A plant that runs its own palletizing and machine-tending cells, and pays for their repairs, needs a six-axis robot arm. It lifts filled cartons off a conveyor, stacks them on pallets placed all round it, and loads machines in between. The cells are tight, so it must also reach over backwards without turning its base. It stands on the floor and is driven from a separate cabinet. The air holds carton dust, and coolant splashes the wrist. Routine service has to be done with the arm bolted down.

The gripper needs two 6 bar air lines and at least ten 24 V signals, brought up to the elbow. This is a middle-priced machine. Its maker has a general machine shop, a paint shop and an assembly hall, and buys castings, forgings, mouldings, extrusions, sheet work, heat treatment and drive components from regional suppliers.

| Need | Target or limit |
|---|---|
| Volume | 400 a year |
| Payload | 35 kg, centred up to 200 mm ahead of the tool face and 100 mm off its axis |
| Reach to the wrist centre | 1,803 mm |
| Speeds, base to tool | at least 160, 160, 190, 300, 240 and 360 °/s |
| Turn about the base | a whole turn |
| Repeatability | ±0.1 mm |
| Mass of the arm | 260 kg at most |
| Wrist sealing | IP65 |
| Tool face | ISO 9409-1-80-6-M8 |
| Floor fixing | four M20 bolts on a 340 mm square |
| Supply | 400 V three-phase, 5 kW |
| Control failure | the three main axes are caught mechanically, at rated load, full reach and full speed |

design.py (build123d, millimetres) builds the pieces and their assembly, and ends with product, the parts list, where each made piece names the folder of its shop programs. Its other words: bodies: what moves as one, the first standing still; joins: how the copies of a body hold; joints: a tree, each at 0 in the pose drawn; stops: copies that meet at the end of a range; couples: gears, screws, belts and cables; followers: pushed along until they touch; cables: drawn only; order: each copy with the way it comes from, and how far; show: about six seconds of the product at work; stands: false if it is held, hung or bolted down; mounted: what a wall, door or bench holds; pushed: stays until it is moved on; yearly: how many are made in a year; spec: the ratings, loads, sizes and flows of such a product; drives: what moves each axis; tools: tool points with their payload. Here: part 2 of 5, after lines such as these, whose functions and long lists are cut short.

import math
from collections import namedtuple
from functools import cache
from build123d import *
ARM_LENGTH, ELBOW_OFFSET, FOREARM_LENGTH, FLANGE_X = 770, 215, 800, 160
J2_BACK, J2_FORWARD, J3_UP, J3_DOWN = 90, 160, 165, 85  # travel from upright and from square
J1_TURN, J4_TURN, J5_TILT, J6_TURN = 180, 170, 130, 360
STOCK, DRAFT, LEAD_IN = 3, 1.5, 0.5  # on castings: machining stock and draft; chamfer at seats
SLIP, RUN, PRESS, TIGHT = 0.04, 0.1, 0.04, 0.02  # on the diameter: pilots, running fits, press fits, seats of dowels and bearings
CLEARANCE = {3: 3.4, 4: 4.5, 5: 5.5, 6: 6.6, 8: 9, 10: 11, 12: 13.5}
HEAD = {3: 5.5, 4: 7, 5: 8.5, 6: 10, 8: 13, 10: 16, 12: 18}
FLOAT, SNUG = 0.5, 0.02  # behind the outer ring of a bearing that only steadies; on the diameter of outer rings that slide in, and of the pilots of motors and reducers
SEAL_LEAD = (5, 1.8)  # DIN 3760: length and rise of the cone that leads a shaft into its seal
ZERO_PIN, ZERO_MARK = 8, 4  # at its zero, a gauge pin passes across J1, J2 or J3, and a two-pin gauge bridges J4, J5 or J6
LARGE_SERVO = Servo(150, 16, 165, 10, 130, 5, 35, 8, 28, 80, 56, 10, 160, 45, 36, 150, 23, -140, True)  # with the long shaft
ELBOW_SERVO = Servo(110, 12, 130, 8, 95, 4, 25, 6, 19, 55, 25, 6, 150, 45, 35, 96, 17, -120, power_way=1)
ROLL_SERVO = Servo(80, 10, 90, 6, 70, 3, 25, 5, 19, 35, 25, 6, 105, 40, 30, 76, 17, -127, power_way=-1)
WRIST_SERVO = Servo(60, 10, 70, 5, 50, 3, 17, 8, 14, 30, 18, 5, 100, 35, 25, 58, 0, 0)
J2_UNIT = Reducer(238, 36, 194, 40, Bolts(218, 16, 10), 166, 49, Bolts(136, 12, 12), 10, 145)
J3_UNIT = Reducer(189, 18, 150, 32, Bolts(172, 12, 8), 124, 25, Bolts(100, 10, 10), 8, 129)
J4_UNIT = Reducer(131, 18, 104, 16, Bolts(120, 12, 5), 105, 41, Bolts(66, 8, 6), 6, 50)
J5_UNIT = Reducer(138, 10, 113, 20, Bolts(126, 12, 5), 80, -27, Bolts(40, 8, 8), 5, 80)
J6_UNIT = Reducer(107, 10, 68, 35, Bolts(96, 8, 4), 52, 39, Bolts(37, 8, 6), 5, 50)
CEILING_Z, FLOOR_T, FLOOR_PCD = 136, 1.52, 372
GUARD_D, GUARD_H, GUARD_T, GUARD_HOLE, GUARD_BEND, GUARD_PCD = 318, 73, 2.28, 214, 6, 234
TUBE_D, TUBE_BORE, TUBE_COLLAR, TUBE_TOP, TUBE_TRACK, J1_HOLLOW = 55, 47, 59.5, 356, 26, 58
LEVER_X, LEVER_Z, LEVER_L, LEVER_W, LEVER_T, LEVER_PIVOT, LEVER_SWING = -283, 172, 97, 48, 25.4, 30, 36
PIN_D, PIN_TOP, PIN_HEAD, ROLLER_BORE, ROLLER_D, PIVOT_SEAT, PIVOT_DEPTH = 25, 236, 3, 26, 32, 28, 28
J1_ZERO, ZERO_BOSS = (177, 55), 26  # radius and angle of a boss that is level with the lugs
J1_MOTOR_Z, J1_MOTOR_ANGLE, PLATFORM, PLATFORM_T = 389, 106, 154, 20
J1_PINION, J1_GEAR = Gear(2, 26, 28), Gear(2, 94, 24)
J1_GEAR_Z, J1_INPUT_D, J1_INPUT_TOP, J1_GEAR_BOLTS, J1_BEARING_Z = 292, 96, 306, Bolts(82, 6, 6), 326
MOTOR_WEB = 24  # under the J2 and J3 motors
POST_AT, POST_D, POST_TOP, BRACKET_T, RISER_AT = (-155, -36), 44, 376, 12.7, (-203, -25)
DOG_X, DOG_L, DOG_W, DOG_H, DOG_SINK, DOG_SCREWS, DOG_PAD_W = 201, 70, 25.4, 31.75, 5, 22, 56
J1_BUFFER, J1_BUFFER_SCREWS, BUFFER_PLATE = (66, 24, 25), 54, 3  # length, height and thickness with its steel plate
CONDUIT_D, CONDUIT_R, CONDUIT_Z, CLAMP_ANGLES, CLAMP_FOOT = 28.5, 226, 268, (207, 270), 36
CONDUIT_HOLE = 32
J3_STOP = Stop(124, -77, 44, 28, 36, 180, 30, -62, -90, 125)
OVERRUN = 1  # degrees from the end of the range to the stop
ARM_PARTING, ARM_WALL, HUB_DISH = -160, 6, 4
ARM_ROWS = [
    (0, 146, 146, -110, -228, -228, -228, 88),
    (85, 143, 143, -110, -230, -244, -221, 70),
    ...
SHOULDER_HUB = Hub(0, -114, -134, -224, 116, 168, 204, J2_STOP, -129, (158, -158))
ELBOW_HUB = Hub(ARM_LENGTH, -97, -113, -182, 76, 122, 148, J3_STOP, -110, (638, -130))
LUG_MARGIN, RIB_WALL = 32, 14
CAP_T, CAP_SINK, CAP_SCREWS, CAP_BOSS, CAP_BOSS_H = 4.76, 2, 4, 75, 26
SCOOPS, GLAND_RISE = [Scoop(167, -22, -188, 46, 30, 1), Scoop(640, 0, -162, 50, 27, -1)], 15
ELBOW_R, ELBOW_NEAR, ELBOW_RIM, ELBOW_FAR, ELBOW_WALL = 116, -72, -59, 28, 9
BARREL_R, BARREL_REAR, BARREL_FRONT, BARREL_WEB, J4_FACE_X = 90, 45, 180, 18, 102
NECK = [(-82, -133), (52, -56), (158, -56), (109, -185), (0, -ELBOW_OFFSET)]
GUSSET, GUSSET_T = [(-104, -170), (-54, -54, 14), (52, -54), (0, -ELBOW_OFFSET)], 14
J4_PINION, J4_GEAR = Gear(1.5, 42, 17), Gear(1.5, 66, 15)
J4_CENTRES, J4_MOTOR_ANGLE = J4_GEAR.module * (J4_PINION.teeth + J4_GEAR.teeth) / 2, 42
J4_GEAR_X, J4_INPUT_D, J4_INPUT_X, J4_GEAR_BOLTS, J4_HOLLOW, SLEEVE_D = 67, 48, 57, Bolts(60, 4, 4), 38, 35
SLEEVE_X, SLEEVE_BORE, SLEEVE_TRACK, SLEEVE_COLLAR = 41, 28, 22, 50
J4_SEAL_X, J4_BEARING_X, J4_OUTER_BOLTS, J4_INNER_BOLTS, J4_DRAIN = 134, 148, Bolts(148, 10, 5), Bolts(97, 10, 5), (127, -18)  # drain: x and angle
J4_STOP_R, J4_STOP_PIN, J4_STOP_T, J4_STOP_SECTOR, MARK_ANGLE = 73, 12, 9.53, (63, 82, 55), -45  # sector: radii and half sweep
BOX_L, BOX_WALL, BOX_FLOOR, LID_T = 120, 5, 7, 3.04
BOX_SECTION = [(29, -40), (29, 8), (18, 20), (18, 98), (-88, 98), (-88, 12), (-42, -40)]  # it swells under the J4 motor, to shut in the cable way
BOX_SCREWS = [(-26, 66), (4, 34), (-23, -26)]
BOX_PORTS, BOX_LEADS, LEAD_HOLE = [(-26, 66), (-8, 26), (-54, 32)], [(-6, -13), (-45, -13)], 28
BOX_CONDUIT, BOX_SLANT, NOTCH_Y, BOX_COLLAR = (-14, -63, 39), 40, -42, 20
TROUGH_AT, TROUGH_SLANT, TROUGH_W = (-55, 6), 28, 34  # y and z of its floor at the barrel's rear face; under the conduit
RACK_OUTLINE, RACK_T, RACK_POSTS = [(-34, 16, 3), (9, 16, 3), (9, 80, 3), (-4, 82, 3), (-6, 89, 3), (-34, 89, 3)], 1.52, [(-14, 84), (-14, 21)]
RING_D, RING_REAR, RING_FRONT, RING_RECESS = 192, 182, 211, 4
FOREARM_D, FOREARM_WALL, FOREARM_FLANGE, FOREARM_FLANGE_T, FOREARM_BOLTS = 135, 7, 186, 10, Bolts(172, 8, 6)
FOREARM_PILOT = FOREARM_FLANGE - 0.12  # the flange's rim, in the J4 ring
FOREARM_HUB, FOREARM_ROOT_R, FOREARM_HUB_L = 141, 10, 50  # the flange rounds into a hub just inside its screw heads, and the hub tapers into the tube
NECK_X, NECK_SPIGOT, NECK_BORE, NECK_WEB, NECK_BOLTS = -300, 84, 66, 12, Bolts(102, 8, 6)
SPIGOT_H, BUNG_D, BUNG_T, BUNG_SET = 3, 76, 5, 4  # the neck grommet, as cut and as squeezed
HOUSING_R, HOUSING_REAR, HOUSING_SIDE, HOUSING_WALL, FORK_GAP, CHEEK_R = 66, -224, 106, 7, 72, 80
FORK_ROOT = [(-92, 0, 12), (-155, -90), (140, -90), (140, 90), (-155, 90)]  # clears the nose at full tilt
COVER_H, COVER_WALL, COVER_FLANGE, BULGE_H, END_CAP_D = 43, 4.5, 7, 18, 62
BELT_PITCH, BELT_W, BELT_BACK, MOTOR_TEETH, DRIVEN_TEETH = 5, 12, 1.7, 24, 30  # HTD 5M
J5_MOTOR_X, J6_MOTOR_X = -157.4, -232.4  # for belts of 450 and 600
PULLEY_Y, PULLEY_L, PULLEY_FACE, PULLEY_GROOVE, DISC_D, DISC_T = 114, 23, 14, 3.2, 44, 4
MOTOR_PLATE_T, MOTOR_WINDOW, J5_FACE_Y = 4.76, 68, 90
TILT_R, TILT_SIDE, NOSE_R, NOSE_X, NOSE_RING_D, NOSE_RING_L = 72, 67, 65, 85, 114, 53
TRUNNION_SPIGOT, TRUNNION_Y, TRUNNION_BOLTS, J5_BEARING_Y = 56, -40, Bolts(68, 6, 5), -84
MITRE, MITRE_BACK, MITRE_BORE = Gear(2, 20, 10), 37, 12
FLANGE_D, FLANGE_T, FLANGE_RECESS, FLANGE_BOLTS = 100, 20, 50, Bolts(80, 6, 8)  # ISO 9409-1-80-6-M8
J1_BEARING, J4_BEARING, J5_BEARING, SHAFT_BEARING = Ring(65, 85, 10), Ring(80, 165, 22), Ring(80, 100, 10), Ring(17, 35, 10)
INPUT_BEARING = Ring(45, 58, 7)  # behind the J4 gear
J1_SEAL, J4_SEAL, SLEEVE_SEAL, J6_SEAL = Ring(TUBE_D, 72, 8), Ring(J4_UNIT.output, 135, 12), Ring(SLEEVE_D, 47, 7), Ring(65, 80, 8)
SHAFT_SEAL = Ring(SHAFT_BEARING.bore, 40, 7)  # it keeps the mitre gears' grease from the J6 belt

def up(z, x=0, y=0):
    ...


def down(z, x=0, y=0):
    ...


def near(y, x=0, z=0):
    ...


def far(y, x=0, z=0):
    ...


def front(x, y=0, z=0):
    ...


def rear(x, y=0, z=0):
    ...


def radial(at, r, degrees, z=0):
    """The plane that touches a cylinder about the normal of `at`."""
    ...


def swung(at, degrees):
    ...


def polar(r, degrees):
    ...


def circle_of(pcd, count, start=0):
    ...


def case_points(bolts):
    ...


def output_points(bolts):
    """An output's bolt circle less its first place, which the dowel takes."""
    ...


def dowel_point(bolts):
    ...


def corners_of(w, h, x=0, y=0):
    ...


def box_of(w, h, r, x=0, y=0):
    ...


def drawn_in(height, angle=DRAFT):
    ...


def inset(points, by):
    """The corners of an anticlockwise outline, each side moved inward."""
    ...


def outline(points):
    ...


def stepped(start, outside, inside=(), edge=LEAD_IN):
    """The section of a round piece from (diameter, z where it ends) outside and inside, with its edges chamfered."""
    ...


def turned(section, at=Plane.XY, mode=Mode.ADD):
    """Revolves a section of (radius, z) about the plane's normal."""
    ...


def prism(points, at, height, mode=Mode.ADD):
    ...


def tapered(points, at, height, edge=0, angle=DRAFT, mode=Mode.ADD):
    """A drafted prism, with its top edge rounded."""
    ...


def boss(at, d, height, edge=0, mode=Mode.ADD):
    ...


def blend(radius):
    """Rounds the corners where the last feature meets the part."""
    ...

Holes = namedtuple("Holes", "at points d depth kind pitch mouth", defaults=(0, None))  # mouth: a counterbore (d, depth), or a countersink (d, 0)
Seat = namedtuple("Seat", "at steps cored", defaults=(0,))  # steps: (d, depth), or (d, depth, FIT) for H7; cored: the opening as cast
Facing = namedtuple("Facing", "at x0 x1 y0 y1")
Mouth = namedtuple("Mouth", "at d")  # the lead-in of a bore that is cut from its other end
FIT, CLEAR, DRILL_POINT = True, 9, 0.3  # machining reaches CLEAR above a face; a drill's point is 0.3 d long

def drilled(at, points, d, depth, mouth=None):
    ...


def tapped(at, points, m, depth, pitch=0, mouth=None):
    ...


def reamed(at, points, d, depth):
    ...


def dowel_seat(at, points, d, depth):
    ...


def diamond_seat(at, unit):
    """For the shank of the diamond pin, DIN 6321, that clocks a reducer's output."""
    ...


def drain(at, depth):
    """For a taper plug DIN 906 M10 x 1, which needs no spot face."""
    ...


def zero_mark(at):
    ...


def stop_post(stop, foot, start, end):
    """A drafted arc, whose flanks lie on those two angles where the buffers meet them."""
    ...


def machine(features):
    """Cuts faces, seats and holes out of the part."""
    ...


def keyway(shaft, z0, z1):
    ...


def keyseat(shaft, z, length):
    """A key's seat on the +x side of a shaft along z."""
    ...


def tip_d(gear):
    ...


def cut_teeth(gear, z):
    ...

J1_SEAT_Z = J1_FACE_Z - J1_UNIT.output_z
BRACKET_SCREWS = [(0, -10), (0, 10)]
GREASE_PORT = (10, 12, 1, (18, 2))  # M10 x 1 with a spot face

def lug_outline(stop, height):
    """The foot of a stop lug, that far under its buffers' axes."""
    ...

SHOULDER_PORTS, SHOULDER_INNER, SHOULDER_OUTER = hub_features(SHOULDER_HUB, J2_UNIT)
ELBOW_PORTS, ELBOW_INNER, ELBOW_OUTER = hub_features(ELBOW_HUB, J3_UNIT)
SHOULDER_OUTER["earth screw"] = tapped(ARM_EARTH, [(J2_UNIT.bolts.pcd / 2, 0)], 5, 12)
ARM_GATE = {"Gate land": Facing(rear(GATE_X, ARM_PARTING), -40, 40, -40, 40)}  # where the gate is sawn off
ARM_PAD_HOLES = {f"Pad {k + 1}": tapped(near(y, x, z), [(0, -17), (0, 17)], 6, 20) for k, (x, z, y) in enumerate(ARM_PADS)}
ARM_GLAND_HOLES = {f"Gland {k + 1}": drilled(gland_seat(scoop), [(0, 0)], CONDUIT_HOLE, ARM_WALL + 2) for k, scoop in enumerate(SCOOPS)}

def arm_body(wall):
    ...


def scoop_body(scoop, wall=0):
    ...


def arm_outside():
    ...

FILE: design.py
@cache
def arm_room():
    # The hollow of the arm, with its ways out
    with BuildPart() as part:
        add(arm_body(ARM_WALL))
        for hub, unit in ((SHOULDER_HUB, J2_UNIT), (ELBOW_HUB, J3_UNIT)):
            rim = hub.cap / 2 + 2
            turned([(0, -16), (rim - 2, -16), (rim, -ARM_WALL - 1), (hub.dish_r + 4, -ARM_WALL - 1, 8), (hub.dish_r + 30, 40), (0, 40)], near(hub.dish, hub.x), Mode.SUBTRACT)
            boss(near(hub.seat + 6, hub.x), unit.output + 10, hub.seat - hub.floor + 6 + STOCK, 4, Mode.SUBTRACT)
            boss(far(hub.floor - STOCK - 1, hub.x), unit.bolts.pcd - 28, STOCK + 1 + HUB_DISH, 3)
            boss(near(hub.dish + 20, hub.x), hub.opening + 1, 60)
            # Behind the stop lug the wall thickens, and a rib ties it to both flanks
            stop, (rib_x, rib_y) = hub.stop, hub.rib
            behind = swung(near(hub.seat + 8, hub.x), stop.angle)
            tapered(inset(lug_outline(stop, 0), -LUG_MARGIN), behind, hub.seat + 8 - hub.backing, 3, 35, Mode.SUBTRACT)
            tapered(corners_of(RIB_WALL, 320), near(hub.seat + 8, rib_x), hub.seat + 8 - rib_y, 3, mode=Mode.SUBTRACT)
        # The shoulder's inner wall thickens toward the carrier, against the tilting moment
        web, rim = SHOULDER_HUB.seat - SHOULDER_HUB.floor, ARM_ROWS[0][1] - 2 * ARM_WALL
        turned([(J2_UNIT.output / 2, 0), (rim, 0), (rim - 4, ARM_WALL), (J2_UNIT.output / 2, web - 2)], near(SHOULDER_HUB.seat), Mode.SUBTRACT)
        add([scoop_body(scoop, ARM_WALL) for scoop in SCOOPS], mode=Mode.SUBTRACT)
    return part.part


def make_upper_arm():
    with BuildPart() as part:
        add(arm_outside())
        add(arm_room(), mode=Mode.SUBTRACT)
        for features in (ARM_GATE, SHOULDER_PORTS, ELBOW_PORTS, SHOULDER_INNER, ELBOW_INNER, SHOULDER_OUTER, ELBOW_OUTER, ARM_PAD_HOLES, ARM_GLAND_HOLES):
            machine(features)
    return part.part


# ================================================================ Elbow
J3_CASE, J3_MOTOR = near(ELBOW_NEAR, 0, -ELBOW_OFFSET), far(ELBOW_FAR, 0, -ELBOW_OFFSET)
J4_MOTOR_Y, J4_MOTOR_Z = polar(J4_CENTRES, J4_MOTOR_ANGLE)
J4_MOTOR = rear(BARREL_REAR, J4_MOTOR_Y, J4_MOTOR_Z)
J4_CASE = swung(front(J4_FACE_X), J4_MOTOR_ANGLE)  # the pinion lies between two of its screws
ELBOW_NEAR_SIDE = {
    "Reducer seat": Seat(J3_CASE, [(J3_UNIT.flange + 9, 0), (J3_UNIT.pilot, 28, FIT)], J3_UNIT.pilot - 2 * STOCK),
    "Motor pilot": Seat(near(ELBOW_FAR - MOTOR_WEB, 0, -ELBOW_OFFSET), [(ELBOW_SERVO.pilot, MOTOR_WEB + STOCK + 1)], ELBOW_SERVO.pilot - 2 * STOCK),
    "Case screws": tapped(J3_CASE, case_points(J3_UNIT.case), 8, 19),
    "Zero hole": reamed(near(ELBOW_RIM + 2, 0, -ELBOW_OFFSET), [(0, -J3_STOP.zero_r)], ZERO_PIN, -ELBOW_RIM),
}
ELBOW_FAR_SIDE = {
    "Motor seat": Seat(J3_MOTOR, [(164, 0)], ELBOW_SERVO.pilot),
    "Motor lead-in": Mouth(J3_MOTOR, ELBOW_SERVO.pilot),
    "Motor screws": tapped(J3_MOTOR, circle_of(ELBOW_SERVO.pcd, 4, 45), 8, 16),
    "Grease ports": tapped(J3_MOTOR.offset(-3), [(94, 0), (-94, 0)], *GREASE_PORT),
}
J3_POST = (J3_DOWN - 90 + J3_STOP.face + OVERRUN, 270 - J3_UP - J3_STOP.face - OVERRUN)
ELBOW_FRONT = {
    "Reducer seat": Seat(front(BARREL_FRONT), [(2 * BARREL_R + 4, 0), (J4_BEARING.d + SNUG, BARREL_FRONT - J4_BEARING_X, FIT), (J4_SEAL.d, BARREL_FRONT - J4_SEAL_X, FIT),
                                               (J4_UNIT.flange + 1, BARREL_FRONT - J4_FACE_X), (J4_UNIT.pilot, BARREL_FRONT - J4_FACE_X + 17, FIT)], J4_UNIT.pilot - 2 * STOCK),
    "Case screws": tapped(J4_CASE, case_points(J4_UNIT.case), 5, 18),
    "Bearing screws": tapped(front(J4_BEARING_X), circle_of(J4_OUTER_BOLTS.pcd, J4_OUTER_BOLTS.count), 5, 16),
    "Drain": drain(radial(front(J4_DRAIN[0]), BARREL_R, J4_DRAIN[1]), BARREL_R - J4_UNIT.flange / 2 + 2),  # ahead of the reducer, so that new grease passes through it
    "Zero mark": zero_mark(radial(front(BARREL_FRONT - 7), BARREL_R, MARK_ANGLE)),
}
ELBOW_REAR = {
    "Rear face": Facing(rear(BARREL_REAR), -J4_MOTOR_Y - 56, BARREL_R + 2, -44, J4_MOTOR_Z + 60),
    "Motor pilot": Seat(J4_MOTOR, [(ROLL_SERVO.pilot + 4, 0), (ROLL_SERVO.pilot, BARREL_WEB + 2, FIT)], ROLL_SERVO.pilot - 2 * STOCK),
    "Motor screws": tapped(J4_MOTOR, circle_of(ROLL_SERVO.pcd, 4, 45), 6, 12),
    "Box screws": tapped(rear(BARREL_REAR), [(-y, z) for y, z in BOX_SCREWS], 5, 12),
    "Grease port": tapped(rear(BARREL_REAR), [(-52, -24)], 10, BARREL_WEB + 2, 1),
}
INPUT_BOSS_X, SLEEVE_SEAL_X = J4_INPUT_X + INPUT_BEARING.w, J4_INPUT_X - 2 - SLEEVE_SEAL.w
ELBOW_INSIDE = {"Bearing seat": Seat(front(INPUT_BOSS_X), [(INPUT_BEARING.d + 12, 0), (INPUT_BEARING.d + SNUG, INPUT_BEARING.w + FLOAT, FIT), (SLEEVE_SEAL.d, INPUT_BOSS_X - SLEEVE_SEAL_X, FIT), (J4_HOLLOW, INPUT_BOSS_X - BARREL_REAR + 2)])}
ELBOW_FIXTURE = {"Fixture hole": drilled(far(GUSSET_T / 2), [(-20, 72)], 8, GUSSET_T + 1)}  # in the gusset


def conduit_way(wall=0):
    half, (c, s) = TROUGH_W / 2 + wall, polar(1, TROUGH_SLANT)
    floor = Plane((BARREL_REAR, *TROUGH_AT), x_dir=(0, 0, 1), z_dir=(c, -s, 0))
    with BuildPart() as part:
        prism([(-half, -wall, half - 2), (half, -wall, half - 2), (half + 4, 60), (-half - 4, 60)], floor.offset(-30), 130)
    return part.part


@cache
def elbow_outside():
    back, nose, top = BARREL_REAR - STOCK, BARREL_FRONT + STOCK, J4_MOTOR_Z
    with BuildPart() as part:
        seat = J3_UNIT.flange / 2 + 2
        turned([(0, ELBOW_NEAR - STOCK), (seat, ELBOW_NEAR - STOCK), (seat + 1, ELBOW_RIM, 3), (ELBOW_R - 1.6, ELBOW_RIM, 3), (ELBOW_R, 0), (ELBOW_R - 0.8, ELBOW_FAR - 3, 8), (80, ELBOW_FAR - 3, 3), (78, ELBOW_FAR + STOCK), (0, ELBOW_FAR + STOCK)], far(0, 0, -ELBOW_OFFSET))
        tapered(inset(NECK[::-1], 1), near(0), -ELBOW_RIM - 8, 5)
        tapered([(x, -z) for x, z in inset(NECK[::-1], 1)][::-1], far(0), ELBOW_FAR - 4, 5)
        blend(5)
        # The stop post and the ear for the gauge pin
        for post in (J3_STOP, J3_STOP._replace(r=seat + 2, w=16, post_top=ELBOW_NEAR + 1)):  # and a root that joins it to the reducer's flange
            stop_post(post, near(0, 0, -ELBOW_OFFSET), *J3_POST)
        tapered(box_of(ZERO_BOSS - 2, 36, 10, 0, 7 - J3_STOP.zero_r), near(0, 0, -ELBOW_OFFSET), -ELBOW_RIM - 2, 2)
        # Barrel; its ends lean for draft
        with BuildPart():
            turned([(0, back - 4), (BARREL_R, back - 4), (BARREL_R, nose + 4), (0, nose + 4)], front(0))
            for x, r in ((BARREL_REAR + 21, 53), (BARREL_REAR + 62, 44)):
                lobe = [(-24, 30), (J4_MOTOR_Y + 20, top - r, 20), (J4_MOTOR_Y + r, top - 20, 40), (J4_MOTOR_Y + r - 1, top + r, r - 6), (0, top + r + 2), (-16, top + r - 5, 12), (-26, 80)]
                prism(lobe, front(back - 4), x - back + 4)
                blend(2)
            prism([(back - 3, 0), (back, -120), (nose, -120), (nose + 3, 0), (nose, 120), (back, 120)], up(-130), 260, Mode.INTERSECT)
            add(conduit_way(), mode=Mode.SUBTRACT)
        tapered(GUSSET[::-1], near(0), GUSSET_T / 2, angle=5)
        tapered([(x, -z, *r) for x, z, *r in GUSSET], far(0), GUSSET_T / 2, angle=5)
        for x in (BARREL_FRONT - 52, BARREL_FRONT - 22):  # pads for the user's brackets
            boss(up(BARREL_R - 8, x), 24, 15, 2)
            blend(3)
    return part.part


@cache
def j3_room():
    # The J3 gear cavity and the hollow neck, with their ways out
    bore, pilot, back = J3_UNIT.pilot / 2 - STOCK, ELBOW_SERVO.pilot / 2 - STOCK, ELBOW_FAR - 3 - ELBOW_WALL
    with BuildPart() as part:
        prism([(-58, -133), (-20, -180), (98, -184), (129, -102, 5), (40, -102, 5), (32, -81, 5)], near(back - 1), back - ELBOW_RIM - 17)
        boss(near(back, 0, -ELBOW_OFFSET), 160, 10, mode=Mode.SUBTRACT)
        turned([(0, ELBOW_NEAR - 33), (bore - 2, ELBOW_NEAR - 33), (bore, ELBOW_NEAR - STOCK), (bore, ELBOW_NEAR + 25), (ELBOW_R - ELBOW_WALL, ELBOW_NEAR + 25, 6), (ELBOW_R - ELBOW_WALL, back, 6), (80, back, 3), (77, ELBOW_FAR - MOTOR_WEB),
                (pilot, ELBOW_FAR - MOTOR_WEB), (pilot, ELBOW_FAR + STOCK), (pilot - 2, ELBOW_FAR + 33), (0, ELBOW_FAR + 33)], far(0, 0, -ELBOW_OFFSET))
    return part.part


@cache
def j4_room():
    # The J4 gear cavity, with its ways out
    web, bore = BARREL_REAR + BARREL_WEB, J4_UNIT.pilot / 2 - STOCK
    with BuildPart() as part:
        seal, bearing, boss_r = J4_UNIT.flange / 2 - 2, J4_BEARING.d / 2 - STOCK, INPUT_BEARING.d / 2 + 4
        turned([(0, INPUT_BOSS_X + STOCK), (boss_r, INPUT_BOSS_X + STOCK), (boss_r + 1, web), (BARREL_R - ELBOW_WALL - 1, web, 6), (BARREL_R - ELBOW_WALL - 1, J4_FACE_X - 16, 6), (bore, J4_FACE_X - 16), (bore, J4_FACE_X + STOCK), (seal, J4_FACE_X + STOCK),
                (seal, J4_BEARING_X + STOCK), (bearing, J4_BEARING_X + STOCK), (bearing, BARREL_FRONT + 36), (0, BARREL_FRONT + 38)], front(0))
        pilot = ROLL_SERVO.pilot / 2 - STOCK
        turned([(0, BARREL_REAR - 36), (pilot, BARREL_REAR - 35), (pilot, web), (36, web), (36, J4_FACE_X - 6, 5), (0, J4_FACE_X - 6)], front(0, J4_MOTOR_Y, J4_MOTOR_Z))
        turned(stepped(J4_FACE_X - 16, [(J4_UNIT.flange + 1, J4_FACE_X)], [(2 * bore, J4_FACE_X)], 0), front(0), Mode.SUBTRACT)  # keeps the reducer's flange whole
        add(conduit_way(ELBOW_WALL - 2), mode=Mode.SUBTRACT)
    return part.part


def make_elbow_housing():
    with BuildPart() as part:
        add(elbow_outside())
        add([j3_room(), j4_room()], mode=Mode.SUBTRACT)
        for features in (ELBOW_FIXTURE, ELBOW_NEAR_SIDE, ELBOW_FAR_SIDE, ELBOW_FRONT, ELBOW_REAR, ELBOW_INSIDE):
            machine(features)
    return part.part


# The junction box is open to the rear
BOX_OUTLINE = [(*p, 10) for p in BOX_SECTION]
BOX_MOUTH = BARREL_REAR - BOX_L
LID_SCREWS = [*inset(BOX_SECTION, 9)[3:], (4, -31)]
BOX_GLAND = Plane(BOX_CONDUIT, x_dir=(0, 1, 0), z_dir=Vector(1, 0, 0).rotate(Axis.Y, BOX_SLANT))
BOX_FRONT = {
    "Foot": Facing(front(BARREL_REAR), -44, 31, -42, 100),
    "Cable way": Seat(front(BARREL_REAR), [(J4_HOLLOW, BOX_FLOOR + 2)]),
    "Fixing holes": drilled(front(BARREL_REAR), BOX_SCREWS, CLEARANCE[5], BOX_FLOOR + 2),
    "Rack posts": tapped(front(BARREL_REAR), RACK_POSTS, 4, BOX_FLOOR + 2),
}
BOX_REAR = {
    "Rim": Facing(rear(BOX_MOUTH), -31, 90, -42, 100),
    "Lid screws": tapped(rear(BOX_MOUTH), [(-y, z) for y, z in LID_SCREWS], 4, 11),
}
BOX_SIDES = {
    "Conduit hole": drilled(BOX_GLAND, [(0, 0)], CONDUIT_HOLE, BOX_WALL + 1),
    "Lead holes": drilled(far(BOX_SECTION[0][0]), [(x, -z) for x, z in BOX_LEADS], LEAD_HOLE, BOX_WALL + 3),
}


def box_notch(wall=0):
    with BuildPart() as part:
        tapered(corners_of(80, 240, NOTCH_Y + wall - 40), front(BOX_MOUTH + BOX_COLLAR - wall), BOX_L, angle=-1.1)
        split(bisect_by=BOX_GLAND.offset(-wall), keep=Keep.TOP)
        fillet(part.edges(), wall + 2)
    return part.part


def box_outside():
    with BuildPart() as part:
        tapered(BOX_OUTLINE, front(BOX_MOUTH - STOCK), BOX_L + 2 * STOCK, 5, 1.1)
        add(box_notch(), mode=Mode.SUBTRACT)
        blend(1.5)
    return part.part


def box_room():
    with BuildPart() as part:
        tapered(inset(BOX_OUTLINE, BOX_WALL), front(BOX_MOUTH - STOCK), BOX_L + STOCK - BOX_FLOOR, angle=1.1)
        add(box_notch(BOX_WALL), mode=Mode.SUBTRACT)
        for y, z in LID_SCREWS:
            turned([(0, 0), (6.5, 0), (6.5 + drawn_in(BOX_L), BOX_L), (0, BOX_L)], front(BOX_MOUTH - STOCK, y, z), Mode.SUBTRACT)
    return part.part


def make_junction_box():
    with BuildPart() as part:
        add(box_outside())
        add(box_room(), mode=Mode.SUBTRACT)
        machine(BOX_FRONT | BOX_REAR | BOX_SIDES)
    return part.part


# ================================================================ Forearm tube, along z from its flange
TUBE_X = RING_FRONT - RING_RECESS
FOREARM_L = FOREARM_LENGTH + NECK_X - TUBE_X
FOREARM_HOLES = {
    "Flange holes": drilled(down(0), case_points(FOREARM_BOLTS), CLEARANCE[6], FOREARM_FLANGE_T + 1),
    "Neck holes": drilled(up(FOREARM_L), case_points(NECK_BOLTS), CLEARANCE[6], NECK_WEB + 1),
    "Flange dowel": reamed(down(0), dowel_point(FOREARM_BOLTS), 6 + SNUG, FOREARM_FLANGE_T + 1),
    "Neck dowel": reamed(up(FOREARM_L), dowel_point(NECK_BOLTS), 6 + SNUG, NECK_WEB + 1),
}


FOREARM_R, FOREARM_BORE, NECK_INSIDE = FOREARM_D / 2, FOREARM_D / 2 - FOREARM_WALL, FOREARM_L - NECK_WEB
FOREARM_BLEND = [(FOREARM_HUB / 2, FOREARM_FLANGE_T + FOREARM_ROOT_R + 2), (FOREARM_R, FOREARM_HUB_L)]
NECK_BLEND = [(FOREARM_BORE - 3, NECK_INSIDE - STOCK), (FOREARM_BORE, NECK_INSIDE - STOCK - 8)]

FOREARM_TUBE = [
    (FOREARM_BORE, 0), (FOREARM_PILOT / 2, 0, -LEAD_IN), (FOREARM_PILOT / 2, FOREARM_FLANGE_T), (FOREARM_HUB / 2, FOREARM_FLANGE_T, FOREARM_ROOT_R), *FOREARM_BLEND,
    (FOREARM_R, FOREARM_L), ((NECK_SPIGOT - SLIP) / 2, FOREARM_L), ((NECK_SPIGOT - SLIP) / 2, FOREARM_L + SPIGOT_H, -LEAD_IN), (NECK_BORE / 2, FOREARM_L + SPIGOT_H, -LEAD_IN),
    (NECK_BORE / 2, NECK_INSIDE), (FOREARM_BORE - 3, NECK_INSIDE), *NECK_BLEND,
]


def make_forearm_tube():
    with BuildPart() as part:
        turned(FOREARM_TUBE)
        machine(FOREARM_HOLES)
    return part.part


# ================================================================ Wrist housing and its covers
def cheek_outline(side, shrink=0):
    """The rim of the near (-1) or far (1) side in x and z; the far side swells round the J5 reducer."""
    with BuildSketch() as sketch:
        with Locations((HOUSING_REAR / 2, 0)):
            SlotCenterToCenter(-HOUSING_REAR, 2 * (HOUSING_R - shrink))
        if side > 0:
            Circle(CHEEK_R - shrink)
            fillet([v for v in sketch.vertices() if -CHEEK_R < v.X < -10 and abs(v.Y) > 10], 60 + shrink)
    return sketch.sketch


def side_plane(side, y, x=0):
    return far(y, x) if side > 0 else near(-y, x)


def cover_screws(side):
    r = HOUSING_R - 6
    nose = [polar(CHEEK_R - 5, a) for a in (-50, 50)] if side > 0 else [polar(r - 1, a) for a in (-45, 45)]
    return [(HOUSING_REAR - r, 0), *[(x, z) for x in (-195, -80) for z in (-r, r)], *nose]


PLATE_SLOTS = corners_of(26, 84)
HOUSING_SIDES = {
    side: {
        "Cover face": Facing(side_plane(side, HOUSING_SIDE), HOUSING_REAR - HOUSING_R - 4, CHEEK_R + 4, -CHEEK_R - 4, CHEEK_R + 4),
        "Seat": Seat(side_plane(side, HOUSING_SIDE), steps, round(steps[-1][0]) - 2 * STOCK),
        "Cover screws": tapped(side_plane(side, HOUSING_SIDE), cover_screws(side), 4, 10),
        "Plate screws": tapped(side_plane(side, HOUSING_SIDE, motor_x), PLATE_SLOTS, 5, 15),
    }
    for side, motor_x, steps in (
        (-1, J6_MOTOR_X, [(J5_BEARING.d + 4, 0), (J5_BEARING.d, HOUSING_SIDE - FORK_GAP + 1, FIT)]),
        (1, J5_MOTOR_X, [(J5_UNIT.flange + 1, HOUSING_SIDE - J5_FACE_Y), (J5_UNIT.pilot, HOUSING_SIDE - FORK_GAP + 1, FIT)]))
}
HOUSING_SIDES[1]["Case screws"] = tapped(far(J5_FACE_Y), case_points(J5_UNIT.case), 5, 12)
HOUSING_NECK = {
    "Neck seat": Seat(rear(NECK_X), [(FOREARM_D + 6, 0), (NECK_SPIGOT, SPIGOT_H + 1, FIT), (BUNG_D, SPIGOT_H + BUNG_SET)], NECK_BORE - 2),
    "Neck screws": tapped(rear(NECK_X), case_points(NECK_BOLTS), 6, 15),
    "Neck dowel": dowel_seat(rear(NECK_X), [(-NECK_BOLTS.pcd / 2, 0)], 6, 10),
}
HOUSING_FIXTURE = {"Fixture holes": drilled(far(HOUSING_SIDE + STOCK, J6_MOTOR_X), corners_of(40, 48), 8, 17)}  # under the far cover
HOUSING_MARK = {"Zero mark": zero_mark(radial(far(FORK_GAP + 16), CHEEK_R + 0.6, 90))}


CHEEK_POCKET = [(-93, -48, 7), (-34, -48, 7), (-60, 0, 30), (-34, 48, 7), (-93, 48, 7)]


def neck_section(x, half_w, half_h, r):
    return front(x) * outline(box_of(2 * half_w, 2 * half_h, r))


@cache
def housing_outside():
    reach, r = HOUSING_SIDE + STOCK, FOREARM_D / 2
    with BuildPart() as part:
        for side in (-1, 1):
            loft([side_plane(side, 0) * cheek_outline(-1, -drawn_in(HOUSING_SIDE, 1.2)), side_plane(side, reach) * cheek_outline(-1)], ruled=True)
        boss(far(FORK_GAP), 2 * CHEEK_R + 2, reach - FORK_GAP)
        blend(10)
        # The neck flares from the round tube into the housing
        loft([neck_section(NECK_X - STOCK, r, r, r - 1), neck_section(NECK_X + 22, r + 5, r - 0.5, r - 3), neck_section(NECK_X + 50, r + 20, r - 2, 56), neck_section(NECK_X + 80, r + 34, r - 4, 44)])
        blend(10)
        turned([(0, NECK_X - STOCK - 2.9), (NECK_BORE / 2, NECK_X - STOCK - 2.9), (r - 0.5, NECK_X - STOCK + 0.1), (0, NECK_X)], front(0))
        for side in (-1, 1):  # the pad for the user's valves
            tapered(box_of(70, 24, 4, HOUSING_REAR + 34, -side * (HOUSING_R - 6)), side_plane(side, 0), 50, 3, 1.2)
        tapered(CHEEK_POCKET, far(-reach - 1), reach - FORK_GAP - 7, 4, 3, Mode.SUBTRACT)
        prism(FORK_ROOT, near(FORK_GAP), 2 * FORK_GAP, Mode.SUBTRACT)
    return part.part


@cache
def housing_room():
    # The motor room, with its ways out
    inner, side_wall = HOUSING_R - HOUSING_WALL, HOUSING_SIDE - 12
    with BuildPart() as part:
        prism([(HOUSING_REAR - inner + 6, -inner, 50), (-144, -inner, 6), (-101, 0, 6), (-144, inner, 6), (HOUSING_REAR - inner + 6, inner, 50)], near(side_wall), 2 * side_wall)
        turned([(0, NECK_X - 36), (NECK_BORE / 2, NECK_X - 35), (NECK_BORE / 2, NECK_X + 15), (NECK_BORE / 2 + 18, NECK_X + 30), (NECK_BORE / 2 + 18, NECK_X + 50), (0, NECK_X + 50)], front(0))
        for side, x in ((-1, J6_MOTOR_X), (1, J5_MOTOR_X)):
            tapered(box_of(MOTOR_WINDOW + 2, MOTOR_WINDOW + 2, 8), side_plane(side, side_wall - 8, x), 50)
    return part.part


@cache
def cheek_bores():
    with BuildPart() as part:
        for side in (-1, 1):
            boss(side_plane(side, FORK_GAP - 1), HOUSING_SIDES[side]["Seat"].cored + 2, 64)
    return part.part


def make_wrist_housing():
    with BuildPart() as part:
        add(housing_outside())
        add([housing_room(), cheek_bores()], mode=Mode.SUBTRACT)
        for features in (HOUSING_FIXTURE, *HOUSING_SIDES.values(), HOUSING_NECK, HOUSING_MARK):
            machine(features)
    return part.part


# A cover lies on z = 0
def cover_features(side):
    rim = {"Rim": Facing(down(0), HOUSING_REAR - HOUSING_R - 4, CHEEK_R + 4, -CHEEK_R - 8, CHEEK_R + 8),
           "Screw holes": drilled(down(0), cover_screws(side), CLEARANCE[4], COVER_FLANGE + 2)}
    cap = {"Cap seat": Seat(up(COVER_H + BULGE_H), [(END_CAP_D + 24, 0), (END_CAP_D, 8, FIT), (END_CAP_D - 6, 16)])}
    return rim, cap if side < 0 else {}


def cover_shell(side, shrink, top, edge):
    crown = COVER_H + BULGE_H + STOCK - 3.4 * shrink
    with BuildPart() as part:
        loft([up(-STOCK) * cheek_outline(side, shrink), up(top) * cheek_outline(side, shrink + drawn_in(top + STOCK, 3))], ruled=True)
        fillet(part.faces().sort_by(Axis.Z)[-1].edges(), edge)
        if side < 0:
            turned([(0, top - 12), (HOUSING_R - 9 - shrink, top - 12), (END_CAP_D / 2 + 6 - 1.6 * shrink, crown), (0, crown)])
            blend(10)
    return part.part


@cache
def cover_room(side):
    with BuildPart() as part:
        add(cover_shell(side, COVER_WALL, COVER_H - COVER_WALL, 5))
        for x, y in cover_screws(side):
            turned([(0, -STOCK), (9.5, -STOCK), (11, COVER_H), (0, COVER_H)], up(0, x, y), Mode.SUBTRACT)
    return part.part


@cache
def cover_outside(side):
    with BuildPart() as part:
        add(cover_shell(side, 0, COVER_H, 10))
        # Scallops for the screw heads
        for x, y in cover_screws(side):
            outward = Vector(x - min(max(x, HOUSING_REAR), 0), y)
            tapered(box_of(28, 12, 5.8, 8), Plane((x, y, COVER_H + 1), x_dir=outward, z_dir=(0, 0, -1)), COVER_H + 1 - COVER_FLANGE, mode=Mode.SUBTRACT)
    return part.part


def make_cover(side):
    rim, cap = cover_features(side)
    with BuildPart() as part:
        add(cover_outside(side))
        add(cover_room(side), mode=Mode.SUBTRACT)
        machine(rim | cap)
    return part.part


def make_near_cover():
    return make_cover(-1)


def make_far_cover():
    return make_cover(1)


# ================================================================ Tilting body
J5_SEAT_Y = J5_FACE_Y + J5_UNIT.output_z
TILT_WEB = 15  # under the J5 output screws
TILT_FAR = {
    "Output seat": Seat(far(TILT_SIDE), [(2 * TILT_R + 2, 0), (J5_UNIT.output, TILT_SIDE - J5_SEAT_Y, FIT)]),
    "Output screws": drilled(far(J5_SEAT_Y), output_points(J5_UNIT.bolts), CLEARANCE[J5_UNIT.bolts.m], TILT_WEB + 4),
    "Output dowel": dowel_seat(far(J5_SEAT_Y), dowel_point(J5_UNIT.bolts), J5_UNIT.dowel, 8),
}
TILT_NEAR = {
    "Trunnion seat": Seat(near(-TILT_SIDE), [(2 * TILT_R + 2, 0), (TRUNNION_SPIGOT, 24, FIT)], TRUNNION_SPIGOT - 2 * STOCK),
    "Trunnion screws": tapped(near(-TILT_SIDE), case_points(TRUNNION_BOLTS), 5, 16),
}
TILT_INSIDE = {"Screw seats": Holes(near(J5_SEAT_Y - TILT_WEB - STOCK), output_points(J5_UNIT.bolts), 0, 0, "spot face", 0, (HEAD[J5_UNIT.bolts.m] + 1, STOCK))}
TILT_NOSE = {
    "Reducer seat": Seat(front(NOSE_X), [(2 * NOSE_R + 4, 0), (J6_UNIT.pilot, 21, FIT)], J6_UNIT.pilot - 2 * STOCK),
    "Case screws": tapped(front(NOSE_X), case_points(J6_UNIT.case), 4, 12),
}
TILT_RIM = {
    **{name: drain(radial(far(y), TILT_R - 1.5, angle), 13) for name, y, angle in (("Grease inlet", 28, 90), ("Grease outlet", -28, 150))},
    "Zero mark": zero_mark(radial(far(TILT_SIDE - 9), TILT_R - 2.5, 90)),
}


@cache
def tilt_outside():
    side = TILT_SIDE + STOCK
    with BuildPart() as part:
        turned([(0, -side), (TILT_R - 3, -side), (TILT_R, 0), (TILT_R - 3, side), (0, side)], far(0))
        turned([(0, 0), (NOSE_R, 0), (NOSE_R, NOSE_X + STOCK - 1, 7), (J6_UNIT.pilot / 2 - 4, NOSE_X + STOCK + 2), (0, NOSE_X + STOCK + 2)], front(0))
        blend(5)
    return part.part


@cache
def tilt_room():
    # The room for the mitre gears, with its ways out
    inner, bore, pilot = J5_SEAT_Y - TILT_WEB - STOCK, TRUNNION_SPIGOT / 2 - STOCK, J6_UNIT.pilot / 2 - STOCK
    with BuildPart() as part:
        turned([(0, inner), (TILT_R - 11, inner, 10), (TILT_R - 11, -inner, 10), (bore, -inner), (bore, -TILT_SIDE - STOCK), (bore - 2, -TILT_SIDE - 33), (0, -TILT_SIDE - 33)], far(0))
        turned([(0, 25), (38, 25), (NOSE_R - 9, 48, 6), (NOSE_R - 9, NOSE_X - 19, 6), (pilot, NOSE_X - 19), (pilot, NOSE_X + 35), (0, NOSE_X + 37)], front(0))
    return part.part


def make_tilt_body():
    with BuildPart() as part:
        add(tilt_outside())
        add(tilt_room(), mode=Mode.SUBTRACT)
        for features in (TILT_FAR, TILT_NEAR, TILT_INSIDE, TILT_NOSE, TILT_RIM):
            machine(features)
    return part.part


# ================================================================ Turned pieces, each along its own z
def ring_piece(section, *features):
    with BuildPart() as part:
        turned(section)
        for group in features:
            machine(group)
    return part.part


GUARD_HOLES = {"Screw holes": drilled(up(GUARD_T), circle_of(GUARD_PCD, 4, 45), CLEARANCE[5], GUARD_T + 1)}


def make_reducer_guard():
    r = GUARD_D / 2
    return ring_piece([(GUARD_HOLE / 2, 0), (r, 0, GUARD_BEND + GUARD_T), (r, GUARD_H), (r - GUARD_T, GUARD_H), (r - GUARD_T, GUARD_T, GUARD_BEND), (GUARD_HOLE / 2, GUARD_T)], GUARD_HOLES)


def seal_track(d, bore, tip, way, length):
    """A tube's section from its bore round the tip to the end of a seal's track, which runs that `way` from the tip."""
    cone, rise = SEAL_LEAD
    return [(bore / 2, tip, -LEAD_IN), (d / 2 - rise, tip), (d / 2, tip + way * cone), (d / 2, tip + way * length)]


# z = 0 under the collar, which the J1 carrier holds down
TUBE_TIP = TUBE_TOP - J1_SEAT_Z


def cable_tube_section(stock=0):
    foot, seat, shank = CEILING_Z - J1_SEAT_Z, TUBE_D / 2 + PRESS, TUBE_D / 2 + 0.5
    return [(TUBE_BORE / 2, foot, -0.8), (seat, foot, -0.8), (seat, 0), (TUBE_COLLAR / 2, 0, -LEAD_IN), (TUBE_COLLAR / 2, 5, -LEAD_IN), (shank, 5), (shank, TUBE_TIP - TUBE_TRACK - 2),
            *seal_track(TUBE_D + 2 * stock, TUBE_BORE, TUBE_TIP, -1, TUBE_TRACK)[::-1]]


def make_cable_tube():
    return ring_piece(cable_tube_section())


# Pins and roller have z = 0 under the stop lever. The stop pin is pressed in flush; its greased roller runs along the dog's pads, so that they throw the lever over without wedging
PIN_NECK = PIN_TOP - PIN_HEAD - LEVER_Z
STOP_PIN = stepped(0, [(PIN_D + PRESS, LEVER_T), (ROLLER_BORE - RUN, PIN_NECK), (ROLLER_BORE + 4, PIN_NECK + PIN_HEAD)])
ROLLER = stepped(LEVER_T, [(ROLLER_D, PIN_NECK - 0.6)], [(ROLLER_BORE, PIN_NECK - 0.6)])
PIVOT_PIN = stepped(-PIVOT_DEPTH, [(PIVOT_SEAT + PRESS, 0), (LEVER_PIVOT - RUN, LEVER_T + 0.6), (LEVER_PIVOT + 4, LEVER_T + 7)])


def make_lever_pin():
    return ring_piece(STOP_PIN)


def make_lever_roller():
    return ring_piece(ROLLER)


def make_lever_pivot():
    return ring_piece(PIVOT_PIN)


# Gears have z = 0 on the face away from their motor, but the J4 gear on the face toward it. Their teeth are finished in tempered steel and then nitrided, so no quench moves them
J1_PINION_Z = J1_GEAR_Z - 2
J1_PINION_L = J1_MOTOR_Z - LARGE_SERVO.collar_h - J1_PINION_Z
J4_PINION_X = J4_GEAR_X + J4_GEAR.width + 1
J4_PINION_L = J4_PINION_X - BARREL_REAR - ROLL_SERVO.collar_h


def pinion_section(gear, servo, hub, length, stock=0):
    return stepped(0, [(tip_d(gear), gear.width), (hub, length)], [(servo.shaft - 2 * stock, length)], 0.3)


J1_PINION_BLANK, J4_PINION_BLANK = (J1_PINION, LARGE_SERVO, 44, J1_PINION_L), (J4_PINION, ROLL_SERVO, 34, J4_PINION_L)


def make_pinion(gear, servo, hub, length):
    with BuildPart() as part:
        turned(pinion_section(gear, servo, hub, length))
        cut_teeth(gear, 0)
        keyway(servo.shaft, 0, length)
    return part.part


def make_j1_pinion():
    return make_pinion(*J1_PINION_BLANK)


def make_j4_pinion():
    return make_pinion(*J4_PINION_BLANK)


# A pinion's washer is a thick end plate, with z = 0 on the pinion. Its spigot ends just short of the shaft, so that the screw clamps the pinion against the shaft's collar
EndPlate = namedtuple("EndPlate", "d t seat")  # seat: z under the screw's head
J1_END_PLATE, J4_END_PLATE = EndPlate(38, 6, 2), EndPlate(27, 4, 4)


def end_plate_section(plate, servo, pinion_l):
    spigot = pinion_l + servo.collar_h - servo.shaft_h - FLOAT
    sunk = [(HEAD[servo.tip] + 1, plate.t)] * (plate.seat < plate.t)
    return stepped(-spigot, [(servo.shaft - RUN, 0), (plate.d, plate.t)], [(CLEARANCE[servo.tip], plate.seat), *sunk], 0)


J1_WASHER, J4_WASHER = end_plate_section(J1_END_PLATE, LARGE_SERVO, J1_PINION_L), end_plate_section(J4_END_PLATE, ROLL_SERVO, J4_PINION_L)


def make_j1_pinion_washer():
    return ring_piece(J1_WASHER)


def make_j4_pinion_washer():
    return ring_piece(J4_WASHER)


J1_GEAR_SEAT, J1_GEAR_JOURNAL = J1_INPUT_TOP - J1_GEAR_Z, J1_BEARING_Z - J1_GEAR_Z
J1_GEAR_HOLES = {"Screw holes": drilled(up(J1_GEAR.width), circle_of(J1_GEAR_BOLTS.pcd, J1_GEAR_BOLTS.count), CLEARANCE[6], J1_GEAR.width - J1_GEAR_SEAT + 1)}


def centre_gear_section(stock=0):
    top = J1_GEAR_JOURNAL + J1_BEARING.w
    return stepped(0, [(tip_d(J1_GEAR), J1_GEAR.width), (J1_BEARING.bore + 5, J1_GEAR_JOURNAL), (J1_BEARING.bore + 0.01 + 2 * stock, top)],
                   [(168, J1_GEAR_SEAT - 4), (J1_INPUT_D - 2 * stock, J1_GEAR_SEAT), (J1_HOLLOW, top)], 0.3)


def make_centre_gear():
    with BuildPart() as part:
        turned(centre_gear_section())
        cut_teeth(J1_GEAR, 0)
        machine(J1_GEAR_HOLES)
    return part.part


J4_GEAR_HOLES = {"Screw holes": drilled(down(0), circle_of(J4_GEAR_BOLTS.pcd, J4_GEAR_BOLTS.count), CLEARANCE[4], J4_GEAR.width + 1, (8, 4.5))}


def j4_gear_section(stock=0):
    return stepped(0, [(tip_d(J4_GEAR), J4_GEAR.width)], [(J4_INPUT_D - 2 * stock, J4_GEAR.width)], 0.3)


def make_j4_gear():
    with BuildPart() as part:
        turned(j4_gear_section())
        cut_teeth(J4_GEAR, 0)
        machine(J4_GEAR_HOLES)
    return part.part


# The caps lie on z = 0
CAP_HOLLOW = [(0, CAP_BOSS_H), (CAP_BOSS / 2 - CAP_T - 1.5, CAP_BOSS_H, 3), (CAP_BOSS / 2 - CAP_T, 0)]
CAP_CROWN = [(CAP_BOSS / 2, CAP_T, 3), (CAP_BOSS / 2 - 1.5, CAP_T + CAP_BOSS_H, 5), (0, CAP_T + CAP_BOSS_H)]
SHOULDER_CAP = [*CAP_HOLLOW, (SHOULDER_HUB.cap / 2, 0), (SHOULDER_HUB.cap / 2, CAP_T), *CAP_CROWN]


def cap_holes(hub):
    return {"Screw holes": drilled(up(CAP_T), circle_of(hub.cap - 13, CAP_SCREWS, 45), CLEARANCE[4], CAP_T + 1, (9.2, 0))}


def make_shoulder_cap():
    return ring_piece(SHOULDER_CAP, cap_holes(SHOULDER_HUB))


def make_elbow_cap():
    return ring_piece(stepped(0, [(ELBOW_HUB.cap, CAP_T)], edge=0), cap_holes(ELBOW_HUB))


# The J4 ring has z = 0 on the reducer's output. One turned hub centres both that output and the crossed roller bearing
J4_OUTPUT_X = J4_FACE_X + J4_UNIT.output_z
RING_FACE, RING_HUB, RING_WEB = TUBE_X - J4_OUTPUT_X, J4_BEARING_X + J4_BEARING.w - J4_OUTPUT_X, 48
RING_GROOVE = (J4_STOP_PIN + 1, 8, J4_TURN + 1.5)  # width, depth, half sweep
J4_RING = stepped(0, [(J4_BEARING.bore - SNUG, RING_HUB), (J4_INNER_BOLTS.pcd + 21, RING_REAR - J4_OUTPUT_X), (RING_D, RING_FRONT - J4_OUTPUT_X)],
                  [(SLEEVE_COLLAR + 1, 3), (SLEEVE_D, RING_WEB), (J4_INNER_BOLTS.pcd + 15, RING_FACE), (FOREARM_FLANGE, RING_FRONT - J4_OUTPUT_X)], 0.8)
RING_FRONT_HOLES = {
    "Output screws": drilled(up(RING_WEB), output_points(J4_UNIT.bolts), CLEARANCE[6], RING_WEB + 1),
    "Bearing screws": drilled(up(RING_WEB), case_points(J4_INNER_BOLTS), CLEARANCE[5], RING_WEB - RING_HUB + 1),
    "Forearm screws": tapped(up(RING_FACE), case_points(FOREARM_BOLTS), 6, 12.5),
    "Forearm dowel": dowel_seat(up(RING_FACE), dowel_point(FOREARM_BOLTS), 6, 10),
}
RING_REAR_HOLES = {"Output dowel": diamond_seat(down(0), J4_UNIT)}
RING_MARK = {"Zero mark": zero_mark(radial(up(RING_REAR + 8 - J4_OUTPUT_X), RING_D / 2, MARK_ANGLE))}


def make_j4_ring():
    width, depth, sweep = RING_GROOVE
    with BuildPart() as part:
        turned(J4_RING)
        machine(RING_FRONT_HOLES | RING_REAR_HOLES | RING_MARK)
        # The stop pin's groove
        with BuildSketch(up(RING_REAR - J4_OUTPUT_X)):
            SlotArc(Edge.make_circle(J4_STOP_R, start_angle=-90 - sweep, end_angle=-90 + sweep), width)
        extrude(amount=depth, mode=Mode.SUBTRACT)
    return part.part


# The sleeve is pressed into the J4 ring, and its collar lies on the reducer's O-ring
SLEEVE_TIP = SLEEVE_X - J4_OUTPUT_X


def cable_sleeve_section(stock=0):
    seat, shank = SLEEVE_D / 2 + PRESS, SLEEVE_D / 2 + 0.5
    return [*seal_track(SLEEVE_D + 2 * stock, SLEEVE_BORE, SLEEVE_TIP, 1, SLEEVE_TRACK), (shank, SLEEVE_TIP + SLEEVE_TRACK + 2), (shank, 0), (SLEEVE_COLLAR / 2, 0, -LEAD_IN), (SLEEVE_COLLAR / 2, 3, -LEAD_IN),
            (seat, 3), (seat, RING_WEB, -0.8), (SLEEVE_BORE / 2, RING_WEB, -0.8)]


def make_cable_sleeve():
    return ring_piece(cable_sleeve_section())


def pulley_d(teeth):
    """Across the tips of an HTD 5M pulley."""
    return round(teeth * BELT_PITCH / math.pi - 1.14, 2)


def pulley_section(teeth):
    hub = PULLEY_L - PULLEY_FACE
    return stepped(0, [(26, hub - 2), (pulley_d(teeth) + 7, hub), (pulley_d(teeth), PULLEY_L)], [(WRIST_SERVO.shaft, PULLEY_L)], 0.3)


def groove_r(teeth):
    """Where the centres of the round grooves lie."""
    return pulley_d(teeth) / 2 - 0.55


def make_pulley(teeth):
    with BuildPart() as part:
        turned(pulley_section(teeth))
        with BuildSketch(up(PULLEY_L - PULLEY_FACE)):
            with PolarLocations(groove_r(teeth) + 2, teeth):
                SlotCenterToCenter(4, PULLEY_GROOVE)
        extrude(amount=PULLEY_FACE, mode=Mode.SUBTRACT)
        keyway(WRIST_SERVO.shaft, 0, PULLEY_L)
    return part.part


def make_motor_pulley():
    return make_pulley(MOTOR_TEETH)


def make_driven_pulley():
    return make_pulley(DRIVEN_TEETH)


DISC_SINK = 11.4  # for an ISO 10642 M5 head
PULLEY_DISC = [(CLEARANCE[5] / 2, 0), (DISC_D / 2, 0), (DISC_D / 2, DISC_T, -0.8), (DISC_SINK / 2, DISC_T), (CLEARANCE[5] / 2, DISC_T - (DISC_SINK - CLEARANCE[5]) / 2)]


def make_pulley_disc():
    return ring_piece(PULLEY_DISC)


# Trunnion and cross shaft have z outward from the wrist centre
TRUNNION_LIP, TRUNNION_END = -J5_BEARING_Y + J5_BEARING.w + 4, PULLEY_Y - 2
TRUNNION_NECK, TRUNNION_LIP_D = J5_BEARING.bore - 1, J5_BEARING.bore + 5
SHAFT_SEAL_Z = TRUNNION_END - SHAFT_SEAL.w
SHAFT_BEARINGS_Z = (-TRUNNION_Y + 2, SHAFT_SEAL_Z - 15)
CIRCLIP_Z, CIRCLIP_T, CIRCLIP_GROOVE = SHAFT_BEARINGS_Z[1] + SHAFT_BEARING.w, 1.5, (37, 1.6)  # DIN 472 35
TRUNNION = stepped(-TRUNNION_Y, [(TRUNNION_SPIGOT - SLIP, TILT_SIDE), (TRUNNION_NECK, -J5_BEARING_Y), (J5_BEARING.bore + 0.01, TRUNNION_LIP - 4), (TRUNNION_LIP_D, TRUNNION_LIP), (50, TRUNNION_END)],
                   [(SHAFT_BEARING.d - 6, SHAFT_BEARINGS_Z[0]), (SHAFT_BEARING.d + SNUG, SHAFT_SEAL_Z), (SHAFT_SEAL.d, TRUNNION_END)])
TRUNNION_HOLES = {"Screw holes": drilled(up(TRUNNION_LIP), case_points(TRUNNION_BOLTS), CLEARANCE[5], TRUNNION_LIP - TILT_SIDE + 1)}


def make_trunnion():
    with BuildPart() as part:
        turned(TRUNNION)
        turned(stepped(CIRCLIP_Z, [(CIRCLIP_GROOVE[0], CIRCLIP_Z + CIRCLIP_GROOVE[1])], edge=0), mode=Mode.SUBTRACT)
        machine(TRUNNION_HOLES)
    return part.part


# The J5 bearing's inner ring is caught between the trunnion's lip and a spacer, whose play lets the trunnion seat on the tilting body
SPACER_PLAY = 0.1
BEARING_SPACER = stepped(TILT_SIDE + SPACER_PLAY, [(TRUNNION_LIP_D, -J5_BEARING_Y)], [(TRUNNION_NECK + RUN, -J5_BEARING_Y)])


def make_bearing_spacer():
    return ring_piece(BEARING_SPACER)


SHAFT_END, SHAFT_TIP, MITRE_KEY = HOUSING_SIDE + WRIST_SERVO.shaft_h, 16, (27, 14)  # key: middle, length
PULLEY_KEY = (SHAFT_END - 2 - WRIST_SERVO.key_l / 2, WRIST_SERVO.key_l)
# The outer bearing passes over the seal's track without touching it; a cone leads the lip on
SHAFT_JOURNAL, SHAFT_TRACK = SHAFT_BEARING.bore + 0.01, SHAFT_SEAL.bore - SLIP
SHAFT_GROUND = [(SHAFT_JOURNAL / 2, SHAFT_BEARINGS_Z[1]), (SHAFT_JOURNAL / 2, CIRCLIP_Z + 1), (SHAFT_TRACK / 2, CIRCLIP_Z + 2), (SHAFT_TRACK / 2, TRUNNION_END), (SHAFT_SEAL.bore / 2 - 0.5, PULLEY_Y)]
SHAFT_TAP = {"End screw": tapped(up(SHAFT_END), [(0, 0)], 5, 13)}


def cross_shaft_section(stock=0):
    gear_end = stepped(SHAFT_TIP, [(MITRE_BORE - SLIP / 2, MITRE_BACK), (SHAFT_JOURNAL, SHAFT_BEARINGS_Z[0] + SHAFT_BEARING.w), (SHAFT_BEARING.bore + 4, SHAFT_BEARINGS_Z[1])])[:-2]
    pulley = (WRIST_SERVO.shaft - SLIP / 2) / 2
    return [*gear_end, *[(r + stock, z) for r, z in SHAFT_GROUND], (pulley, PULLEY_Y), (pulley, SHAFT_END, -LEAD_IN), (0, SHAFT_END), (0, SHAFT_TIP)]


def make_cross_shaft():
    with BuildPart() as part:
        turned(cross_shaft_section())
        machine(SHAFT_TAP)
        keyseat(MITRE_BORE, *MITRE_KEY)
        keyseat(WRIST_SERVO.shaft, *PULLEY_KEY)
    return part.part


# Nose ring and tool flange have z = 0 on the nose of the tilting body
NOSE_RING = stepped(0.5, [(NOSE_RING_D, NOSE_RING_L)], [(J6_UNIT.flange + SLIP, J6_UNIT.flange_h), (87, 36), (J6_SEAL.d - 8, NOSE_RING_L - J6_SEAL.w), (J6_SEAL.d, NOSE_RING_L)], 0.8)
NOSE_RING_HOLES = {"Screw holes": drilled(up(NOSE_RING_L), case_points(J6_UNIT.case), 4.8, NOSE_RING_L - J6_UNIT.flange_h + 1, (8, 12))}
FLANGE_FACE = FLANGE_X - NOSE_X
FLANGE_FLOOR = FLANGE_FACE - 6
TOOL_FLANGE = stepped(J6_UNIT.output_z - 4, [(J6_SEAL.bore, FLANGE_FACE - FLANGE_T), (FLANGE_D - SLIP, FLANGE_FACE)], [(J6_UNIT.output, J6_UNIT.output_z), (12, FLANGE_FLOOR), (FLANGE_RECESS, FLANGE_FACE)], 0.8)
FLANGE_FRONT_HOLES = {
    "Output screws": drilled(up(FLANGE_FLOOR), output_points(J6_UNIT.bolts), CLEARANCE[6], FLANGE_FLOOR - J6_UNIT.output_z + 1, (11, 7)),
    "Tool screws": tapped(up(FLANGE_FACE), case_points(FLANGE_BOLTS), 8, 13),
    "Tool dowel": reamed(up(FLANGE_FACE), dowel_point(FLANGE_BOLTS), 8, 10),
}
FLANGE_REAR_HOLES = {"Output dowel": dowel_seat(down(J6_UNIT.output_z), dowel_point(J6_UNIT.bolts), J6_UNIT.dowel, 8)}
NOSE_MARK = {"Zero mark": zero_mark(radial(up(NOSE_RING_L - 6), NOSE_RING_D / 2, MARK_ANGLE))}
FLANGE_MARK = {"Zero mark": zero_mark(radial(up(FLANGE_FACE - FLANGE_T + 5), FLANGE_D / 2, MARK_ANGLE))}


def make_nose_ring():
    return ring_piece(NOSE_RING, NOSE_RING_HOLES, NOSE_MARK)


def make_tool_flange():
    return ring_piece(TOOL_FLANGE, FLANGE_FRONT_HOLES, FLANGE_REAR_HOLES, FLANGE_MARK)


# ================================================================ Milled and laser-cut pieces, lying on z = 0
LEVER_OUTLINE = box_of(LEVER_L + LEVER_W, LEVER_W, LEVER_W / 2 - 1, LEVER_L / 2)
LEVER_HOLES = {"Pivot": Seat(up(LEVER_T), [(LEVER_PIVOT, LEVER_T + 1, FIT)]), "Pin": Seat(up(LEVER_T, LEVER_L), [(PIN_D, LEVER_T + 1, FIT)])}
DOG_CBORE, DOG_BUFFER_Z = 11, DOG_SINK + 1.5 + J1_BUFFER[1] / 2
DOG_HOLES = {"Screw holes": drilled(up(DOG_H), [(-DOG_SCREWS / 2, 0), (DOG_SCREWS / 2, 0)], CLEARANCE[10], DOG_H + 1, (17, DOG_CBORE))}
DOG_FLANK = {"Buffer screws": tapped(near(-DOG_W / 2, 0, DOG_BUFFER_Z), [(-J1_BUFFER_SCREWS / 2, 0), (J1_BUFFER_SCREWS / 2, 0)], 5, DOG_W + 2)}


def flat_piece(points, thickness, features=None, openings=()):
    with BuildPart() as part:
        prism(points, up(0), thickness)
        for opening in openings:
            prism(opening, up(0), thickness, Mode.SUBTRACT)
        machine(features or {})
    return part.part


def make_stop_lever():
    return flat_piece(LEVER_OUTLINE, LEVER_T, LEVER_HOLES)

BRACKET_EYE = (RISER_AT[0] - POST_AT[0], RISER_AT[1] - POST_AT[1])
BRACKET_OUTLINE = [(20, -21, 10), (20, 21, 10), (BRACKET_EYE[0] - 26, BRACKET_EYE[1] + 30, 22), (BRACKET_EYE[0] - 26, BRACKET_EYE[1] - 30, 22)]
BRACKET_HOLES = {"Screw holes": drilled(up(BRACKET_T), BRACKET_SCREWS, CLEARANCE[6], BRACKET_T + 1)}


def make_conduit_bracket():
    return flat_piece(BRACKET_OUTLINE, BRACKET_T, BRACKET_HOLES | {"Eye": drilled(up(BRACKET_T), [BRACKET_EYE], CONDUIT_D + 2, BRACKET_T + 1)},
                      [corners_of(40, CONDUIT_D - 5, BRACKET_EYE[0] - 20, BRACKET_EYE[1])])  # the conduit is pressed in sideways


def make_stop_dog():
    return flat_piece(corners_of(DOG_L, DOG_W), DOG_H, DOG_HOLES | DOG_FLANK)
